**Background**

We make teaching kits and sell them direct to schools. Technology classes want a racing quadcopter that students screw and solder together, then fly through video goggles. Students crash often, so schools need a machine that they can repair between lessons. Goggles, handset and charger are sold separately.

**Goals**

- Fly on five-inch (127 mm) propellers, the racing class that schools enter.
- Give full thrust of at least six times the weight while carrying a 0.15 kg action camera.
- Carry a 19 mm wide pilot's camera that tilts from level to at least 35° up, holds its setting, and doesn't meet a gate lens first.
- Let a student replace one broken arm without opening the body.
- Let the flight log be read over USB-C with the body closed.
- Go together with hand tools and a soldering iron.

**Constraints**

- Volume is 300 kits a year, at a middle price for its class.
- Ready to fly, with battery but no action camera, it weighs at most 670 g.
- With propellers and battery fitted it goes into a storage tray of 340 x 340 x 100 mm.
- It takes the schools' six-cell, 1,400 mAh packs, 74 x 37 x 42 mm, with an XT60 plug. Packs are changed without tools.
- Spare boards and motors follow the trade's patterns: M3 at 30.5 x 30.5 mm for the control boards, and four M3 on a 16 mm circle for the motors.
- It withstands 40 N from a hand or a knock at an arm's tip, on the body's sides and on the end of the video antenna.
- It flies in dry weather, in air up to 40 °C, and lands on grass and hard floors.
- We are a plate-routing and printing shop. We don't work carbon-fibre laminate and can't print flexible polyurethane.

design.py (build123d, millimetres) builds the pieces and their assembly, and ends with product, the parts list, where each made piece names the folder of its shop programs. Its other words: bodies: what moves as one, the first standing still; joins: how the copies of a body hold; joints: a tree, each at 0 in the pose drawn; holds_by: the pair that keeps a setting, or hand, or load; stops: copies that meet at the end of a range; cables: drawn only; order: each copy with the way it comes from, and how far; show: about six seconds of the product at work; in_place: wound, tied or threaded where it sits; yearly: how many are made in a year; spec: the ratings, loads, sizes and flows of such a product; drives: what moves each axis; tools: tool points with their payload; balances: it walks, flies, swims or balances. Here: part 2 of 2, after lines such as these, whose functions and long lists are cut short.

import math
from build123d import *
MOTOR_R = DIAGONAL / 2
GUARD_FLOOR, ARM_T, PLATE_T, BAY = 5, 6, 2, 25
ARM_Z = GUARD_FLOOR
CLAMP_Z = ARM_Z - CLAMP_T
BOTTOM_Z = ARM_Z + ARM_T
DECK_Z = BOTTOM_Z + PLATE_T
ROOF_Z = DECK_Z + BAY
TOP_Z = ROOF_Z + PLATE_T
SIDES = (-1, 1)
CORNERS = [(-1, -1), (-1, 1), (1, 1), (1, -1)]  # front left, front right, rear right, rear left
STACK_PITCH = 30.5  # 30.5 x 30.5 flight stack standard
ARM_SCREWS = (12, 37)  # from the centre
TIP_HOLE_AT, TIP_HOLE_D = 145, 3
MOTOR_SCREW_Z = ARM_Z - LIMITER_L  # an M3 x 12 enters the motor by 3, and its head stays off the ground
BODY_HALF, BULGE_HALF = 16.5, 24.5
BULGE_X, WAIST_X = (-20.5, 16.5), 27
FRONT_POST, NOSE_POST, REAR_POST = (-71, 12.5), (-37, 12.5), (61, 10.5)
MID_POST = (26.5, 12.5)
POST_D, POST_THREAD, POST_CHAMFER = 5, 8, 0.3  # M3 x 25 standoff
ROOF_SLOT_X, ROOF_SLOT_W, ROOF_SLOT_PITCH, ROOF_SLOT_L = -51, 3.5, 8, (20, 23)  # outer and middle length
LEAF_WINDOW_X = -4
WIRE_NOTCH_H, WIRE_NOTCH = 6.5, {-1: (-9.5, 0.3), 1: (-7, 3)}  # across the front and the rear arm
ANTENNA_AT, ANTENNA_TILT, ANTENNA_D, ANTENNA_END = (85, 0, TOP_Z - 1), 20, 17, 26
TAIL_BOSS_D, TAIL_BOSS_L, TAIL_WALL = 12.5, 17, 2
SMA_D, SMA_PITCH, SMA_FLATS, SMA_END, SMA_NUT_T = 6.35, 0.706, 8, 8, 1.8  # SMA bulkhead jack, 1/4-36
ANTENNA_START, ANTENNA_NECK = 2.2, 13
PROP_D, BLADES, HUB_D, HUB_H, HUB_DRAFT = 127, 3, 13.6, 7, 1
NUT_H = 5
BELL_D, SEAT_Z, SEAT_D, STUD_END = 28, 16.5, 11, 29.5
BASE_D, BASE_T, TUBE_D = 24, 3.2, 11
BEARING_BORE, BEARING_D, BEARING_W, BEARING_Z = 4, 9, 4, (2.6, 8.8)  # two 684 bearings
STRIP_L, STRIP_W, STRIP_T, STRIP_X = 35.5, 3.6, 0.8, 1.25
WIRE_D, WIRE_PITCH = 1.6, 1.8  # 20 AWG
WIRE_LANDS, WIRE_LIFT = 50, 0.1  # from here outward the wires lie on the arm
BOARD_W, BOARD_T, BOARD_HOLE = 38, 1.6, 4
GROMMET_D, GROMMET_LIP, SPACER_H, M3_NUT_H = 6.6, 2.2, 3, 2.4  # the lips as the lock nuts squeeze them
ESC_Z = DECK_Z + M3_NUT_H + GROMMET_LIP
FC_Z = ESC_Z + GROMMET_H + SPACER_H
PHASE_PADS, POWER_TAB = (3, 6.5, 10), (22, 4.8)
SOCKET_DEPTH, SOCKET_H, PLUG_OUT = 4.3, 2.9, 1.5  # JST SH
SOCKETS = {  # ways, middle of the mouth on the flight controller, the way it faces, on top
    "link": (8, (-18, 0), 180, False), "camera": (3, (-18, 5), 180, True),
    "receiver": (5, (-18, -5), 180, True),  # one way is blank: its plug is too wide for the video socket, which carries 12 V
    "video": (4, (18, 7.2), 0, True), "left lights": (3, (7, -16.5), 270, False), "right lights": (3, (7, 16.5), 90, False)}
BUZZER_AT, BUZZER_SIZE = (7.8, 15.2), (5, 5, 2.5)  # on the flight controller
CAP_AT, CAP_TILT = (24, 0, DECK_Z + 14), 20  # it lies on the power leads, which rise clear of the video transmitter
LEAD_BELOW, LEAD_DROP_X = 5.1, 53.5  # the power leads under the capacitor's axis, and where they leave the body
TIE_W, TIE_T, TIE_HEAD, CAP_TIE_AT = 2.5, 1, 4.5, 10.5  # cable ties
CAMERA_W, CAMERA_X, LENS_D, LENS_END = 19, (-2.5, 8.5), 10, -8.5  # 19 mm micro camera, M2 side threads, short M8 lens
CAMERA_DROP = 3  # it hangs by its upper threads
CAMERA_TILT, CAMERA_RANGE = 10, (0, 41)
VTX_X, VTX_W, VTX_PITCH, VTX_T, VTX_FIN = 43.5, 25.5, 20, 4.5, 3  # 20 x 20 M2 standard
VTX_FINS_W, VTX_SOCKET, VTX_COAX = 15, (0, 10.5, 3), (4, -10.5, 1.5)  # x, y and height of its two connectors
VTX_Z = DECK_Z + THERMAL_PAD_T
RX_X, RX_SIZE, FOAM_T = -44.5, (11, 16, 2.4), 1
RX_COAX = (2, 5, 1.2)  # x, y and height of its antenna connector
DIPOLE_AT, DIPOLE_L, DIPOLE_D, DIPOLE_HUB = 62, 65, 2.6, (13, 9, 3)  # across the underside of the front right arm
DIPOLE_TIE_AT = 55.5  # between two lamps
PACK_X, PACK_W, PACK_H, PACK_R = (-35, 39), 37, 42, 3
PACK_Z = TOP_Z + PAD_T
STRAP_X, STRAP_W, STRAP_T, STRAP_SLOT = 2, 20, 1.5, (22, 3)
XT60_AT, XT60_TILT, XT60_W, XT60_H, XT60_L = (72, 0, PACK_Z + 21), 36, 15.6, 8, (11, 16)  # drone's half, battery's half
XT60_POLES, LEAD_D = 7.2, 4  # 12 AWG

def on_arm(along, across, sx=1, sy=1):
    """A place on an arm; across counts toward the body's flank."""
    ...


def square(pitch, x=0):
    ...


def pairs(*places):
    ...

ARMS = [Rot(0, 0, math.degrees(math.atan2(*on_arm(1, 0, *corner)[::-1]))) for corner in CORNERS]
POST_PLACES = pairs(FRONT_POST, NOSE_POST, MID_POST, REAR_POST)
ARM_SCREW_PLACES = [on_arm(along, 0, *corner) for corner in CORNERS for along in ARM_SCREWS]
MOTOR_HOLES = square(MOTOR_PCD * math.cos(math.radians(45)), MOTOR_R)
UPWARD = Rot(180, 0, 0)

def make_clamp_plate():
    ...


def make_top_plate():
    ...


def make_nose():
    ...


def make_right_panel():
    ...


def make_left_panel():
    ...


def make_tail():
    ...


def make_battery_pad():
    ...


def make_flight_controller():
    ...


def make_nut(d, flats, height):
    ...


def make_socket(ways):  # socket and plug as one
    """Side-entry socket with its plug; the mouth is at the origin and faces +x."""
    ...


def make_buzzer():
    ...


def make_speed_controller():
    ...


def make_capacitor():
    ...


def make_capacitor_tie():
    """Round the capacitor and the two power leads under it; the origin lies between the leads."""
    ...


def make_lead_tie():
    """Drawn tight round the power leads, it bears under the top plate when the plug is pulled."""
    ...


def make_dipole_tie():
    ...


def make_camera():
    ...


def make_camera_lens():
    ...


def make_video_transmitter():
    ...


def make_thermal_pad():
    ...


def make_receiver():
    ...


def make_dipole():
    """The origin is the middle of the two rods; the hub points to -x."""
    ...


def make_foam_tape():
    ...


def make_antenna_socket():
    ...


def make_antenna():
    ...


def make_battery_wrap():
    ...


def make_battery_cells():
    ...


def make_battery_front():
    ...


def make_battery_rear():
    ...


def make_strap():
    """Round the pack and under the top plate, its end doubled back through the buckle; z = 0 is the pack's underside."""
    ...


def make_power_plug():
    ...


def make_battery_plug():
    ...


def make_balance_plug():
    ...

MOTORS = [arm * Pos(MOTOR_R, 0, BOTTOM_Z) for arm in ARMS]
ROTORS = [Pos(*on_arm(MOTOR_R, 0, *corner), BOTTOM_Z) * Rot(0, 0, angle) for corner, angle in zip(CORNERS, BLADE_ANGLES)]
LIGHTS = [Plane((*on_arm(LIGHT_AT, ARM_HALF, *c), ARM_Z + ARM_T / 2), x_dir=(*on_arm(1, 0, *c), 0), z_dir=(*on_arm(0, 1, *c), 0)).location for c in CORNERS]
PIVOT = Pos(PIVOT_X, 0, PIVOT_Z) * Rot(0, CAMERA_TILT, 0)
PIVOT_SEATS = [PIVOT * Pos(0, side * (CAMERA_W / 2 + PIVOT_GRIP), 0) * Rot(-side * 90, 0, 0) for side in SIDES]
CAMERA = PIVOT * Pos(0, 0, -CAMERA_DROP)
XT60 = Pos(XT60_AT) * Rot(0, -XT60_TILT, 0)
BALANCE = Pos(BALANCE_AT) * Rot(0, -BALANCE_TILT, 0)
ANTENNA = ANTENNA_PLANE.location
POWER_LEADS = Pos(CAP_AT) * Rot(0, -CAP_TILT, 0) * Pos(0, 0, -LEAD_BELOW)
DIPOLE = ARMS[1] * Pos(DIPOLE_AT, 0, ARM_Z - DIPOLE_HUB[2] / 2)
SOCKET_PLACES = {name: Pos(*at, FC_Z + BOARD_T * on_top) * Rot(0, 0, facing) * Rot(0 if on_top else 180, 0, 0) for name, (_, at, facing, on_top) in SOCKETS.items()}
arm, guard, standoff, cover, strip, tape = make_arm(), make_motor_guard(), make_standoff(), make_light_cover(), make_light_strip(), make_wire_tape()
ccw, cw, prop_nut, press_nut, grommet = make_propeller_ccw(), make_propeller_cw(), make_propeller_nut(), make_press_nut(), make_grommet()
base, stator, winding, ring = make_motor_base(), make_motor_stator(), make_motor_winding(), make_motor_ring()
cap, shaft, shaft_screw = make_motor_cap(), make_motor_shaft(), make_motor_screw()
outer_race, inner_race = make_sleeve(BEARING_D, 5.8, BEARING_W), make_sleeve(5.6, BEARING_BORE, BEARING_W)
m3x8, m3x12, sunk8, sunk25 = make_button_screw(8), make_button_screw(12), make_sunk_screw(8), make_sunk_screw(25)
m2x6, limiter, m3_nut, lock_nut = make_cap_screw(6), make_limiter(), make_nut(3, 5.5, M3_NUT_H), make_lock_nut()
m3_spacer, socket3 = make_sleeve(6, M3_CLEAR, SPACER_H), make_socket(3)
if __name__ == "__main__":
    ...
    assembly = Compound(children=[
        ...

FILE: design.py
        Pos(0, 0, CLAMP_Z) * make_clamp_plate(),  # Clamp plate-1
        Pos(0, 0, ROOF_Z) * make_top_plate(),  # Top plate-1
        *[place * Pos(0, 0, BOTTOM_Z) * UPWARD * arm for place in ARMS],  # Arm
        *[place * guard for place in ARMS],  # Motor guard
        *[Pos(x, y, DECK_Z) * standoff for x, y in POST_PLACES],  # Standoff
        Pos(0, 0, DECK_Z) * make_nose(),  # Nose-1
        Pos(0, 0, DECK_Z) * make_left_panel(),  # Left panel-1
        Pos(0, 0, DECK_Z) * make_right_panel(),  # Right panel-1
        Pos(0, 0, 0) * make_tail(),  # Tail-1
        *[place * Pos(0, 0, SEAT_Z) * ccw for place in ROTORS[0::2]],  # Propeller CCW
        *[place * Pos(0, 0, SEAT_Z) * cw for place in ROTORS[1::2]],  # Propeller CW
        *[place * Pos(0, 0, SEAT_Z + HUB_H) * prop_nut for place in ROTORS],  # Propeller nut
        *[place * base for place in MOTORS],  # Motor base
        *[place * stator for place in MOTORS],  # Motor stator
        *[place * winding for place in MOTORS],  # Motor winding
        *[place * Pos(0, 0, z) * outer_race for place in MOTORS for z in BEARING_Z],  # Motor bearing outer ring
        *[place * Pos(0, 0, z) * inner_race for place in ROTORS for z in BEARING_Z],  # Motor bearing inner ring
        *[place * ring for place in ROTORS],  # Motor magnet ring
        *[place * cap for place in ROTORS],  # Motor cap
        *[place * shaft for place in ROTORS],  # Motor shaft
        *[place * shaft_screw for place in ROTORS],  # Motor shaft retainer
        *[place * Pos(x, y, MOTOR_SCREW_Z) * limiter for place in ARMS for x, y in MOTOR_HOLES],  # Compression limiter
        *[place * Pos(x, y, MOTOR_SCREW_Z) * UPWARD * m3x12 for place in ARMS for x, y in MOTOR_HOLES],  # Motor screw
        *[Pos(x, y, DECK_Z) * press_nut for x, y in ARM_SCREW_PLACES],  # Press nut
        *[Pos(x, y, CLAMP_Z) * UPWARD * m3x12 for x, y in ARM_SCREW_PLACES],  # Arm screw
        *[Pos(x, y, BOTTOM_Z) * UPWARD * m3x8 for x, y in POST_PLACES],  # Floor screw
        *[Pos(x, y, TOP_Z) * m3x8 for x, y in pairs(FRONT_POST, NOSE_POST, REAR_POST)],  # Roof screw
        *[Pos(x, y, TOP_Z) * sunk8 for x, y in pairs(MID_POST)],  # Sunk screw
        *[Pos(x, y, BOTTOM_Z) * UPWARD * sunk25 for x, y in square(STACK_PITCH)],  # Stack screw
        *[Pos(x, y, DECK_Z) * m3_nut for x, y in square(STACK_PITCH)],  # Stack nut
        *[Pos(x, y, FC_Z + BOARD_T + GROMMET_LIP) * lock_nut for x, y in square(STACK_PITCH)],  # Stack lock nut
        *[Pos(x, y, z) * grommet for z in (ESC_Z, FC_Z) for x, y in square(STACK_PITCH)],  # Grommet
        *[Pos(x, y, ESC_Z + BOARD_T + GROMMET_LIP) * m3_spacer for x, y in square(STACK_PITCH)],  # Stack spacer
        Pos(0, 0, ESC_Z) * make_speed_controller(),  # Speed controller-1
        Pos(CAP_AT) * make_capacitor(),  # Capacitor-1
        POWER_LEADS * Plane.YZ.offset(CAP_TIE_AT).location * make_capacitor_tie(),  # Capacitor tie-1
        Pos(LEAD_DROP_X, 0, ROOF_Z) * make_lead_tie(),  # Lead tie-1
        Pos(0, 0, FC_Z) * make_flight_controller(),  # Flight controller-1
        SOCKET_PLACES["link"] * make_socket(8),  # Socket 8-way-1
        SOCKET_PLACES["receiver"] * make_socket(5),  # Socket 5-way-1
        SOCKET_PLACES["video"] * make_socket(4),  # Socket 4-way-1
        *[SOCKET_PLACES[name] * socket3 for name in ("camera", "left lights", "right lights")],  # Socket 3-way
        Pos(*BUZZER_AT, FC_Z + BOARD_T) * make_buzzer(),  # Buzzer-1
        CAMERA * make_camera(),  # Camera-1
        CAMERA * make_camera_lens(),  # Camera lens-1
        *[place * m2x6 for place in PIVOT_SEATS],  # Camera screw
        Pos(VTX_X, 0, VTX_Z) * make_video_transmitter(),  # Video transmitter-1
        Pos(VTX_X, 0, DECK_Z) * make_thermal_pad(),  # Thermal pad-1
        *[Pos(x, y, BOTTOM_Z) * UPWARD * m2x6 for x, y in square(VTX_PITCH, VTX_X)],  # Transmitter screw
        Pos(RX_X, 0, DECK_Z) * make_foam_tape(),  # Foam tape-1
        Pos(RX_X, 0, DECK_Z + FOAM_T) * make_receiver(),  # Receiver-1
        DIPOLE * make_dipole(),  # Receiver antenna-1
        ARMS[1] * Plane((DIPOLE_TIE_AT + TIE_W, 0, ARM_Z), x_dir=(0, 1, 0), z_dir=(1, 0, 0)).location * make_dipole_tie(),  # Dipole tie-1
        ANTENNA * make_antenna_socket(),  # Antenna socket-1
        ANTENNA * make_nut(SMA_D, SMA_FLATS, SMA_NUT_T),  # Antenna nut-1
        ANTENNA * make_antenna(),  # Antenna-1
        *[place * Pos(STRIP_X, 0, 0) * strip for place in LIGHTS],  # Light strip
        *[place * cover for place in LIGHTS],  # Light cover
        *[place * Pos(0, 0, ARM_Z) * tape for place in ARMS],  # Wire tape
        Pos(0, 0, TOP_Z) * make_battery_pad(),  # Battery pad-1
        Pos(0, 0, PACK_Z) * make_battery_wrap(),  # Battery wrap-1
        Pos(0, 0, PACK_Z) * make_battery_front(),  # Battery front-1
        Pos(0, 0, PACK_Z) * make_battery_rear(),  # Battery rear-1
        Pos(0, 0, PACK_Z) * make_battery_cells(),  # Battery cells-1
        Pos(STRAP_X, 0, PACK_Z) * make_strap(),  # Strap-1
        XT60 * make_power_plug(),  # Power plug-1
        XT60 * make_battery_plug(),  # Battery plug-1
        BALANCE * make_balance_plug(),  # Balance plug-1
    ])


def copies(piece, first, last=None):
    return [f"{piece}-{k}" for k in range(first, (last or first) + 1)]


def spot(place, x=0, y=0, z=0):
    return list((place * Pos(x, y, z)).position)


def heading(place, x=0, y=0, z=0):
    return list((place * Pos(x, y, z)).position - place.position)


def lead(d, finish, *stops):
    """stops: points on the frame, or (point, direction)."""
    return {"d": d, "finish": finish, "through": [["frame", *s] if len(s) == 2 else ["frame", s] for s in stops]}


def thread(male, d, pitch, start, end):
    return {"male": male, "d": d, "pitch": pitch, "from": start, "to": end}


def motor_wires(sx, sy):
    """Three phases from a motor along its arm, through the panel's notch, and one above the other to the pads at the speed controller's edge."""
    wires, swing, beside = [], sum(WIRE_NOTCH[sx]) / 2, BOARD_W / 2 + WIRE_D / 2 + 0.2
    inward, lying = [*on_arm(-1, 0, sx, sy), 0], BOTTOM_Z + WIRE_D / 2 + WIRE_LIFT
    for lane, pad in zip((-1, 0, 1), PHASE_PADS[::-1]):
        across, level = lane * WIRE_PITCH, ESC_Z + BOARD_T / 2 - (lane + 1) * WIRE_PITCH
        wires.append(lead(WIRE_D, "black rubber", ([*on_arm(MOTOR_R - 7, across, sx, sy), lying], inward),
                          ([*on_arm(WIRE_LANDS, across, sx, sy), lying], inward),
                          [*on_arm(ARM_SCREWS[1], across + swing, sx, sy), DECK_Z + 3.6 - 0.5 * lane],
                          ([sx * (14 - lane), sy * beside, level], [-sx, 0, 0]),
                          ([sx * pad, sy * (BOARD_W / 2 + 0.6), ESC_Z + BOARD_T / 2], [-sx, -sy * 0.2, 0.6 * (lane + 1)])))
    return wires


def mouth(name):
    """Where a lead leaves its plug on the flight controller."""
    return spot(SOCKET_PLACES[name], PLUG_OUT, 0, SOCKET_H / 2), heading(SOCKET_PLACES[name], 1)


def light_lead(k):
    """From a strip, up through the bottom plate's notch, between the motor wires, and past the USB plug's way to its socket."""
    sx, sy = CORNERS[k]
    at, way = mouth("left lights" if sy < 0 else "right lights")
    return lead(0.9, "black rubber", (spot(LIGHTS[k], 3, 0, 1.3), heading(LIGHTS[k], -1)), (spot(LIGHTS[k], -1, 0, 1.35), heading(LIGHTS[k], -1, 0, 0.2)),
                [sx * 6, sy * 21, ARM_Z + 3], ([sx * 0.6, sy * 19.8, DECK_Z], UP), ([sx * 0.6, sy * 20, ESC_Z - 0.5], UP),
                ([4.5 + sx * 0.6, sy * 21.2, ESC_Z + 3.2 - sx * 0.4], [1, 0, 0.5]), ([at[0] + sx * 0.6, at[1], at[2]], [-v for v in way]))


def power_leads(side, finish):
    """From the pack's end over the plug's back, and from the plug's other half down to the speed controller."""
    y, top = side * XT60_POLES / 2, PACK_Z + (42 if side < 0 else 38)
    return [lead(LEAD_D, finish, ([PACK_X[1], y, PACK_Z + 18], [1, 0, 1.8]), ([65, y, top], [1, 0, 0]),
                 (spot(XT60, XT60_L[1] - 4, y, XT60_H / 2 + 0.5), heading(XT60, 0.2 * (side - 1), 0, -1))),
            lead(LEAD_D, finish, (spot(XT60, -XT60_L[0], y), heading(XT60, -1)), ([LEAD_DROP_X, y, ROOF_Z], DOWN),
                 ([41, side * POWER_TAB[1], DECK_Z + 13.4], [-1, 0, -0.1]),
                 *[(spot(POWER_LEADS, along, side * POWER_TAB[1]), heading(POWER_LEADS, -1)) for along in (CAP_TIE_AT - TIE_W, -4.5)])]


def on_unit(x, z, connector):
    """The top of a connector (x, y, height) on a unit whose upper face has its middle at x and z."""
    return [x + connector[0], connector[1], z + connector[2]]


ROTOR_NAMES = ("front left", "front right", "rear right", "rear left")
PROPELLERS = ("Propeller CCW-1", "Propeller CW-1", "Propeller CCW-2", "Propeller CW-2")
BATTERY = ["Battery wrap-1", "Battery front-1", "Battery rear-1", "Battery cells-1"]
FC_SOCKETS = ["Socket 8-way-1", "Socket 5-way-1", "Socket 4-way-1", *copies("Socket 3-way", 1, 3)]
UP, DOWN = [0, 0, 1], [0, 0, -1]
MOTOR = "brushless outrunner motor 2207, 1960 KV, 25.2 V, 40 A, shaft M5"
PACK = "lithium polymer battery 6S 22.2 V 1400 mAh 150C, with XT60 and balance leads"
FPV_CAMERA = "FPV camera module 19 mm, M8 lens, 5 V 1 W"
PROPELLER = "three-blade propeller 5 x 4.3 inch, bore 5, balanced"
PINK = "#d893b3 plastic"


def turning(k):
    return [*(f"Motor {part}-{k}" for part in ("magnet ring", "cap", "shaft", "shaft retainer")), *copies("Motor bearing inner ring", 2 * k - 1, 2 * k)]


def standing(k):
    return [*(f"Motor {part}-{k}" for part in ("base", "stator", "winding")), *copies("Motor bearing outer ring", 2 * k - 1, 2 * k)]


def spin(turns, seconds):
    return {"move": {name: 360 * t * (-1) ** k for k, (name, t) in enumerate(zip(ROTOR_NAMES, turns))}, "seconds": seconds, "steady": True}


product = {
    "name": "Five-inch FPV racing quadcopter",
    "yearly": 300,
    "pieces": {
        "Bottom plate": {"folder": "bottom_plate", "material": "aluminium 7075-T6", "finish": "black anodised"},
        "Clamp plate": {"folder": "clamp_plate", "material": "aluminium 7075-T6", "finish": "black anodised"},
        "Top plate": {"folder": "top_plate", "material": "aluminium 7075-T6", "finish": "black anodised"},
        "Arm": {"folder": "arm", "material": "aluminium 7075-T6", "finish": "black anodised"},
        "Motor guard": {"folder": "motor_guard", "material": "PA12", "finish": PINK},
        "Nose": {"folder": "nose", "material": "PA12", "finish": PINK},
        "Left panel": {"folder": "left_panel", "material": "PA12", "finish": PINK},
        "Right panel": {"folder": "right_panel", "material": "PA12", "finish": PINK},
        "Tail": {"folder": "tail", "material": "PA12", "finish": PINK},
        "Light cover": {"folder": "light_cover", "material": "PETG", "finish": "#cfcdc6 translucent plastic"},
        "Battery pad": {"folder": "battery_pad", "material": "rubber EPDM", "finish": "black rubber"},  # self-adhesive
        "Flight controller": {"folder": "flight_controller", "material": "FR4", "finish": "black plastic"},
        "Light strip": {"folder": "light_strip", "material": "FR4", "finish": "white plastic"},
        "Standoff": {"bought": "knurled aluminium standoff M3 x 25, female-female, outside 5", "material": "aluminium 6061", "finish": "black anodised", "grams": 1,
                     "threads": [thread(False, 3, 0.5, [0, 0, 0], [0, 0, POST_THREAD]), thread(False, 3, 0.5, [0, 0, BAY], [0, 0, BAY - POST_THREAD])]},
        "Propeller CCW": {"bought": f"{PROPELLER}, anticlockwise", "material": "PC", "finish": "#d9569b plastic", "grams": 3.8},
        "Propeller CW": {"bought": f"{PROPELLER}, clockwise", "material": "PC", "finish": "#d9569b plastic", "grams": 3.8},
        "Compression limiter": {"bought": "headed compression limiter M3 x 3, outside 5, head 7, aluminium", "material": "aluminium", "finish": "aluminium", "grams": 0.15},
        "Motor base": {"bought": MOTOR, "material": "aluminium 7075", "finish": "black anodised", "grams": 4,
                       "threads": [thread(False, 3, 0.5, [x - MOTOR_R, y, 0], [x - MOTOR_R, y, BASE_T]) for x, y in MOTOR_HOLES]},
        "Motor stator": {"bought": MOTOR, "material": "electrical steel", "finish": "blackened steel", "grams": 7.5},
        "Motor winding": {"bought": MOTOR, "material": "copper", "finish": "copper", "grams": 6},
        "Motor bearing outer ring": {"bought": MOTOR, "material": "bearing steel", "finish": "steel", "grams": 0.7},
        "Motor bearing inner ring": {"bought": MOTOR, "material": "bearing steel", "finish": "steel", "grams": 0.3},
        "Motor magnet ring": {"bought": MOTOR, "material": "steel and neodymium", "finish": "black anodised", "grams": 9},
        "Motor cap": {"bought": MOTOR, "material": "aluminium 7075", "finish": "black anodised", "grams": 2.3},
        "Motor shaft": {"bought": MOTOR, "material": "titanium", "finish": "steel", "grams": 1.8, "threads": [thread(True, 5, 0.8, [0, 0, SEAT_Z + 5], [0, 0, STUD_END])]},
        "Motor shaft retainer": {"bought": MOTOR, "material": "steel", "finish": "steel", "grams": 0.4},
        "Propeller nut": {"bought": "flanged nylon-insert lock nut M5, low", "material": "steel", "finish": "#6f6d68 paint", "grams": 1.4,
                          "threads": [thread(False, 5, 0.8, [0, 0, 0], [0, 0, NUT_H])]},
        "Motor screw": {"bought": "ISO7380 M3x12", "finish": "blackened steel"},
        "Arm screw": {"bought": "ISO7380 M3x12", "finish": "blackened steel"},
        "Floor screw": {"bought": "ISO7380 M3x8", "finish": "zinc steel"},
        "Roof screw": {"bought": "ISO7380 M3x8", "finish": "zinc steel"},
        "Sunk screw": {"bought": "ISO10642 M3x8", "finish": "zinc steel"},
        "Stack screw": {"bought": "ISO10642 M3x25", "finish": "blackened steel"},
        "Camera screw": {"bought": "ISO4762 M2x6", "finish": "blackened steel"},
        "Transmitter screw": {"bought": "ISO4762 M2x6", "finish": "blackened steel"},
        "Press nut": {"bought": "CLINCH M3", "finish": "blackened steel"},
        "Stack nut": {"bought": "ISO4032 M3"},
        "Stack lock nut": {"bought": "ISO10511 M3"},
        "Grommet": {"bought": "silicone damping grommet M3 for a 4 mm hole", "material": "silicone", "finish": "black rubber", "grams": 0.15},
        "Stack spacer": {"bought": "round spacer M3 x 3, bore 3.2, outside 6, nylon", "material": "PA6", "finish": "black plastic", "grams": 0.07},
        "Thermal pad": {"bought": "thermal pad 25.5 x 25.5 x 0.5, 3 W/mK", "material": "silicone", "finish": "grey rubber", "grams": 0.9},
        "Speed controller": {"bought": "four-in-one brushless speed controller 6S, 4 x 50 A, 30.5 mm", "material": "FR4", "finish": "#25282c plastic", "grams": 15},
        "Capacitor": {"bought": "electrolytic capacitor 470 uF 35 V, 10 x 16", "material": "aluminium", "finish": "#1c2a4a plastic", "grams": 2},
        "Capacitor tie": {"bought": "cable tie 2.5 x 100, cut short", "material": "PA6", "finish": "black plastic", "grams": 0.2},
        "Lead tie": {"bought": "cable tie 2.5 x 60, cut short", "material": "PA6", "finish": "black plastic", "grams": 0.15},
        "Socket 8-way": {"bought": "JST SH connector, 8 ways, with its keyed plug", "material": "PA6", "finish": "white plastic", "grams": 0.3},
        "Socket 5-way": {"bought": "JST SH connector, 5 ways, with its keyed plug", "material": "PA6", "finish": "white plastic", "grams": 0.22},
        "Socket 4-way": {"bought": "JST SH connector, 4 ways, with its keyed plug", "material": "PA6", "finish": "white plastic", "grams": 0.2},
        "Socket 3-way": {"bought": "JST SH connector, 3 ways, with its keyed plug", "material": "PA6", "finish": "white plastic", "grams": 0.15},
        "Buzzer": {"bought": "magnetic buzzer 5 V, 5 x 5 x 2.5, surface mount", "material": "PA6", "finish": "black plastic", "grams": 0.2},
        "Camera": {"bought": FPV_CAMERA, "material": "ABS", "finish": "black plastic", "grams": 7.5,
                   "threads": [thread(False, 2, 0.4, [0, side * CAMERA_W / 2, CAMERA_DROP], [0, side * (CAMERA_W / 2 - 3.5), CAMERA_DROP]) for side in SIDES]},
        "Camera lens": {"bought": FPV_CAMERA, "material": "glass", "finish": "#10141c plastic", "grams": 0.5},
        "Video transmitter": {"bought": "video transmitter 5.8 GHz 1.6 W, 7 to 26 V, with heat sink", "material": "aluminium", "finish": "black anodised", "grams": 12,
                              "threads": [thread(False, 2, 0.4, [x, y, 0], [x, y, VTX_T]) for x, y in square(VTX_PITCH)]},
        "Receiver": {"bought": "radio receiver 2.4 GHz, 5 V, with U.FL socket", "material": "FR4", "finish": "black plastic", "grams": 1},
        "Receiver antenna": {"bought": "T dipole antenna 2.4 GHz on a coaxial lead", "material": "TPU", "finish": "black plastic", "grams": 1.2},
        "Dipole tie": {"bought": "cable tie 2.5 x 100, cut short", "material": "PA6", "finish": "black plastic", "grams": 0.2},
        "Foam tape": {"bought": "double-sided foam tape 1 mm", "material": "foam", "finish": "grey rubber", "grams": 0.05},
        "Wire tape": {"bought": "cloth harness tape", "material": "fabric", "finish": "#2b2b2e rubber", "grams": 0.2},
        "Antenna socket": {"bought": "SMA bulkhead jack on a coaxial pigtail", "material": "brass", "finish": "brass", "grams": 3,
                           "threads": [thread(True, SMA_D, SMA_PITCH, [0, 0, -TAIL_WALL], [0, 0, SMA_END])]},
        "Antenna nut": {"bought": "SMA panel nut 1/4-36", "material": "brass", "finish": "brass", "grams": 0.4,
                        "threads": [thread(False, SMA_D, SMA_PITCH, [0, 0, 0], [0, 0, SMA_NUT_T])]},
        "Antenna": {"bought": "stubby antenna 5.8 GHz, circular, SMA", "material": "PC", "finish": "black plastic", "grams": 5,
                    "threads": [thread(False, SMA_D, SMA_PITCH, [0, 0, ANTENNA_START], [0, 0, SMA_END])]},
        "Battery wrap": {"bought": PACK, "material": "PVC", "finish": "#3a3a3e plastic", "grams": 5},
        "Battery front": {"bought": PACK, "material": "PVC", "finish": "#1e1e21 plastic", "grams": 3},
        "Battery rear": {"bought": PACK, "material": "PVC", "finish": "black plastic", "grams": 12},
        "Battery cells": {"bought": PACK, "material": "lithium polymer", "finish": "aluminium", "grams": 192},
        "Strap": {"bought": "hook-and-loop battery strap 20 x 220 with buckle", "material": "fabric", "finish": "#17171a rubber", "grams": 5},
        "Power plug": {"bought": "XT60 plug, male, 60 A", "material": "PA6", "finish": "#9a7d28 plastic", "grams": 4},
        "Battery plug": {"bought": "XT60 plug, female, 60 A, with cap", "material": "PA6", "finish": "#26282b plastic", "grams": 4},
        "Balance plug": {"bought": "JST XH balance plug, 7 ways", "material": "PA6", "finish": "#8e897d plastic", "grams": 0.6},
    },
    "bodies": {
        "frame": [],
        **{f"{name} rotor": [*turning(k), PROPELLERS[k - 1], f"Propeller nut-{k}"] for k, name in enumerate(ROTOR_NAMES, 1)},
        "camera": ["Camera-1", "Camera lens-1", *copies("Camera screw", 1, 2)],
    },
    "joins": [
        *[[nut, "Bottom plate-1", "press"] for nut in copies("Press nut", 1, 8)],
        *[[f"{piece}-{k}", f"Arm-{k}", "glue"] for piece in ("Light strip", "Light cover", "Wire tape") for k in range(1, 5)],
        *[[part, "Flight controller-1", "solder"] for part in (*FC_SOCKETS, "Buzzer-1")],
        ["Capacitor-1", "Speed controller-1", "solder"], ["Capacitor tie-1", "Capacitor-1", "tie"],
        ["Dipole tie-1", "Arm-2", "tie"], ["Dipole tie-1", "Receiver antenna-1", "tie"],
        # The top plate's screws go in dry, so they come out before a standoff can turn on its locked floor screw.
        # Medium thread lock, which a hex key breaks; the arm screws and the lower stack nuts take it too
        *[[f"Floor screw-{k}", f"Standoff-{k}", "glue"] for k in range(1, 9)],
        *[[screw, f"Motor base-{k // 4 + 1}", "glue"] for k, screw in enumerate(copies("Motor screw", 1, 16))],
        *[[screw, "Camera-1", "glue"] for screw in copies("Camera screw", 1, 2)],
        ["Camera lens-1", "Camera-1", "glue"],  # cemented in its barrel by the camera's maker
        ["Foam tape-1", "Bottom plate-1", "glue"], ["Receiver-1", "Foam tape-1", "glue"], ["Battery pad-1", "Top plate-1", "glue"],
        *[[f"Battery {part}-1", "Battery cells-1", "glue"] for part in ("wrap", "front", "rear")],  # taped and shrunk into one pack
        ["Strap-1", "Battery wrap-1", "tie"],  # pulled tight through its buckle and closed by hook and loop
        ["Battery plug-1", "Power plug-1", "press"],  # held by its sprung contacts and parted by hand
    ],
    "joints": [
        *[{"name": name, "type": "hinge", "on": "frame", "moves": f"{name} rotor", "at": spot(place), "axis": UP} for name, place in zip(ROTOR_NAMES, ROTORS)],
        {"name": "camera tilt", "type": "hinge", "on": "frame", "moves": "camera", "at": spot(PIVOT), "axis": [0, 1, 0],
         "range": [end - CAMERA_TILT for end in CAMERA_RANGE], "holds_by": ["Camera screw-1", "Nose-1"]},
    ],
    "stops": [{"joint": "camera tilt", "at": end - CAMERA_TILT, "between": ["Camera-1", "Nose-1"]} for end in CAMERA_RANGE],
    # 1960 rpm/V gives 4.9 mN m an ampere: 25 A steady, 40 A peak, at which the propeller lifts about 15 N; 30,000 rpm at most
    "drives": [{"joint": name, "by": [f"Motor stator-{k}", f"Motor magnet ring-{k}"], "rated": 0.12, "peak": 0.19, "speed": 180000} for k, name in enumerate(ROTOR_NAMES, 1)],
    "tools": [{"on": "Top plate-1", "at": [ROOF_SLOT_X, 0, TOP_Z], "payload_kg": 0.15}],
    "balances": True,
    # Battery rail, 22.2 V (25.2 V full), 160 A for seconds: pack, XT60 (the only isolator), 12 AWG pair, speed controller and capacitor.
    #   A racing pack has no fuse or protection board: the speed controller limits the current; goggles and buzzer warn of low voltage.
    #   Each motor: one 50 A channel of the speed controller, three 20 AWG phases, 40 A peak; no encoder, braked electrically.
    #   Flight controller, 0.8 A behind its 2 A fuse and 28 V suppressor: eight-way link, which also carries four motor signals, current and telemetry.
    # 12 V rail, 1 A step-down for 65 V on the flight controller: video transmitter 0.75 A on its four-way lead; coaxial pigtail to the antenna.
    #   On the ground the processor turns this step-down off when the gyro reaches 80 °C.
    # 5 V rail, 2 A step-down for 60 V: camera 0.2 A, buzzer 0.1 A, the logic rail, and the lights' step-down.
    # Light rail, 4 V, 1 A step-down from the 5 V rail, which limits a short to 1.5 A: four strips of 0.15 A, two on each side's socket.
    # Logic rail, 4.6 V and 0.32 A, through one diode from the 5 V rail or another from USB: receiver 0.1 A on its five-way plug, with a coaxial lead to its dipole, and
    #   two 3.3 V regulators: processor, log memory and on-screen display 0.21 A; gyro and barometer 0.01 A.
    # Stop: the handset's arming switch, or loss of its signal, stops all four channels through receiver and flight controller.
    # Each flat signal lead of three to eight cores is drawn as one cable of its thickness
    "cables": [
        *[wire for corner in CORNERS for wire in motor_wires(*corner)],
        *power_leads(-1, "#9c2b25 rubber"), *power_leads(1, "black rubber"),
        *[light_lead(k) for k in range(4)],
        *[lead(1.1, finish, ([PACK_X[1], -9, PACK_Z + 8 + 1.3 * k], [1, -0.1, 0.2]), (spot(BALANCE, 0, 0, 2.5 * (k - 3)), heading(BALANCE, 1)))
          for k, finish in enumerate(("black rubber", "#4a3a78 rubber", "#24507e rubber", "#1f5c3a rubber", "#a8902c rubber", "#24507e rubber", "#9c2b25 rubber"))],
        lead(0.7, "white rubber", mouth("link"), ([-24.5, 0, FC_Z - 0.7], [-1, 0, 0]), ([-27.5, 0, FC_Z - 3.7], DOWN), ([-24.5, 0, FC_Z - 6.7], [1, 0, 0]),
             ([SOCKETS["link"][1][0] - PLUG_OUT, 0, ESC_Z + BOARD_T + SOCKET_H / 2], [1, 0, 0])),
        lead(0.9, "black rubber", mouth("video"), ([MID_POST[0], 7.2, DECK_Z + 18], [1, 0, 0.3]), ([37, 10, DECK_Z + 20], [1, 0.1, 0]),
             (on_unit(VTX_X, VTX_Z + VTX_T, VTX_SOCKET), DOWN)),  # on edge between the capacitor and the post
        lead(0.9, "black rubber", mouth("receiver"), [-30, -4.5, DECK_Z + 8.5], ([RX_X + RX_SIZE[0] / 2, -4.5, DECK_Z + FOAM_T + RX_SIZE[2] / 2], [-1, 0, 0])),
        # The camera's lead lies in an S, which leaves it slack at full tilt
        {"d": 0.9, "finish": "#a8902c rubber", "through": [["frame", *mouth("camera")], ["frame", [-31, 5, ROOF_Z - 3], [-1, 0, 0]],
                                                          ["frame", [-43, 2, DECK_Z + 8.5], [-1, 0, 0]],
                                                          ["camera", spot(CAMERA, CAMERA_X[1] + 1.5, 0, 3), heading(CAMERA, -1)]]},
        # The pigtail is plugged in before the tail goes on; its loop lets the tail lift off the posts.
        lead(1.2, "black rubber", (spot(ANTENNA, 0, 0, -10), heading(ANTENNA, 0, 0, -1)), (spot(ANTENNA, 0, 0, -28), heading(ANTENNA, 0, 0, -1)),
             ([50, -5.5, DECK_Z + 11.5], [-1, -0.6, -0.4]), ([41, -9.5, DECK_Z + 10], [-1, -0.2, 0]), ([35, -11, DECK_Z + 16], UP),
             ([41, -11.5, DECK_Z + 22], [1, 0, 0]), ([VTX_X + VTX_COAX[0], -11.5, DECK_Z + 15], DOWN), (on_unit(VTX_X, VTX_Z + VTX_T, VTX_COAX), DOWN)),
        # The receiver's coaxial lead leaves by the front right notch, beside the motor wires.
        lead(1.1, "black rubber", (on_unit(RX_X, DECK_Z + FOAM_T + RX_SIZE[2], RX_COAX), [1, 0, 0]), ([-34, 5, DECK_Z + 4.5], [1, 0, 0]),
             (spot(ARMS[1], 30, 8.4, DECK_Z + 3), heading(ARMS[1], 1)), (spot(ARMS[1], 36, 8.4, DECK_Z + 2.5), heading(ARMS[1], 1, 0, -0.3)),
             (spot(ARMS[1], 42, 9.3, ARM_Z + 2), heading(ARMS[1], 0.4, 0, -1)), (spot(DIPOLE, DIPOLE_D - DIPOLE_HUB[0]), heading(DIPOLE, 1))),
    ],
    "order": [
        {"put": ["Bottom plate-1"]},
        {"put": copies("Press nut", 1, 8), "from": UP, "travel": 10},
        {"put": copies("Stack screw", 1, 4), "from": DOWN, "travel": 30},
        {"put": copies("Stack nut", 1, 4), "from": UP, "travel": 25},
        {"put": copies("Arm", 1, 4), "from": DOWN, "travel": 15},
        {"put": ["Clamp plate-1"], "from": DOWN, "travel": 15},
        {"put": copies("Arm screw", 1, 8), "from": DOWN, "travel": 20},
        {"put": copies("Standoff", 1, 8), "from": UP, "travel": 25},
        {"put": copies("Floor screw", 1, 8), "from": DOWN, "travel": 20},
        *[{"put": [*standing(k), *turning(k)], "from": UP, "travel": 35} for k in range(1, 5)],
        {"put": copies("Motor guard", 1, 4), "from": DOWN, "travel": 15},
        {"put": copies("Compression limiter", 1, 16), "from": DOWN, "travel": 10},
        {"put": copies("Motor screw", 1, 16), "from": DOWN, "travel": 20},
        {"group": "lower board", "steps": [{"put": ["Speed controller-1"]}, {"put": copies("Grommet", 1, 4), "from": UP, "travel": 10}]},
        {"put": ["@lower board"], "from": UP, "travel": 30},
        {"put": ["Thermal pad-1"], "from": UP, "travel": 30},
        {"put": ["Video transmitter-1"], "from": UP, "travel": 30},
        {"put": copies("Transmitter screw", 1, 4), "from": DOWN, "travel": 20},
        {"put": ["Capacitor-1"], "from": UP, "travel": 30},
        {"put": ["Capacitor tie-1", "Lead tie-1"], "in_place": "tied"},
        *[{"put": [f"{piece}-{k + 1}"], "from": heading(place, 0, 0, 1), "travel": 10} for k, place in enumerate(LIGHTS) for piece in ("Light strip", "Light cover")],
        {"put": copies("Wire tape", 1, 4), "in_place": "wound"},
        {"put": copies("Stack spacer", 1, 4), "from": UP, "travel": 25},
        {"group": "upper board", "steps": [
            {"put": ["Flight controller-1"]},
            {"put": ["Socket 5-way-1", "Socket 4-way-1", "Socket 3-way-1", "Buzzer-1"], "from": UP, "travel": 10},
            {"put": ["Socket 8-way-1", *copies("Socket 3-way", 2, 3)], "from": DOWN, "travel": 10},
            {"put": copies("Grommet", 5, 8), "from": UP, "travel": 10}]},
        {"put": ["@upper board"], "from": UP, "travel": 25},
        {"put": copies("Stack lock nut", 1, 4), "from": UP, "travel": 15},
        {"put": ["Foam tape-1"], "from": UP, "travel": 30},
        {"put": ["Receiver-1"], "from": UP, "travel": 30},
        {"put": ["Receiver antenna-1"], "from": DOWN, "travel": 10},
        {"put": ["Dipole tie-1"], "in_place": "tied"},
        {"group": "nose", "steps": [
            {"put": ["Nose-1"]},
            {"put": ["Camera-1", "Camera lens-1"], "from": heading(CAMERA, 0, 0, 1), "travel": 28},
            *[{"put": [f"Camera screw-{k}"], "from": [0, side, 0], "travel": 12} for k, side in enumerate(SIDES, 1)]]},
        {"put": ["@nose"], "from": UP, "travel": 35},
        {"put": ["Left panel-1", "Right panel-1"], "from": UP, "travel": 35},
        {"group": "tail", "steps": [
            {"put": ["Tail-1"]},
            {"put": ["Antenna socket-1"], "from": heading(ANTENNA, 0, 0, -1), "travel": 45},
            {"put": ["Antenna nut-1"], "from": heading(ANTENNA, 0, 0, 1), "travel": 15}]},
        {"put": ["@tail"], "from": UP, "travel": 35},
        {"put": ["Top plate-1"], "from": UP, "travel": 15},
        {"put": [*copies("Roof screw", 1, 6), *copies("Sunk screw", 1, 2)], "from": UP, "travel": 15},
        {"put": ["Battery pad-1"], "from": UP, "travel": 10},
        {"put": ["Antenna-1"], "from": heading(ANTENNA, 0, 0, 1), "travel": 15},
        {"put": list(PROPELLERS), "from": UP, "travel": 20},
        {"put": copies("Propeller nut", 1, 4), "from": UP, "travel": 15},
        {"put": BATTERY, "from": UP, "travel": 20},
        {"put": ["Strap-1"], "in_place": "threaded"},
        {"put": ["Power plug-1", "Balance plug-1"], "from": UP, "travel": 30},  # the plugs already hang on their leads
        {"put": ["Battery plug-1"], "from": heading(XT60, 1), "travel": 15},
    ],
    "show": [
        {"move": {"camera tilt": 25}, "seconds": 1},
        {"light": True, "seconds": 0.5},
        spin((2, 2, 2, 2), 1.2),
        spin((8, 8, 8, 8), 1.6),
        spin((11, 11, 14, 14), 1.2),
        spin((16, 14, 19, 17), 1),
        {"move": {"camera tilt": 0}, "seconds": 0.7},
    ],
    "spec": {
        "grams": 670,
        "volts": 22.2,
        "loads": [
            {"on": "Motor base-1", "newtons": 16, "way": UP},  # full thrust, on each of the four alike
            {"on": "Arm-1", "newtons": 40, "way": UP, "at": spot(ARMS[0], TIP_HOLE_AT, 0, ARM_Z)},  # a hand or a knock at the tip
            {"on": "Left panel-1", "newtons": 40, "way": [0, 1, 0], "at": [BULGE_X[1] - 5, -BULGE_HALF, DECK_Z + BAY / 2]},  # a grip round the body
            {"on": "Right panel-1", "newtons": 40, "way": [0, -1, 0], "at": [LEAF_WINDOW_X, BULGE_HALF, DECK_Z + 2]},  # a thumb below the window
            {"on": "Antenna-1", "newtons": 40, "way": DOWN, "at": spot(ANTENNA, 0, 0, ANTENNA_END)},
        ],
    },
}
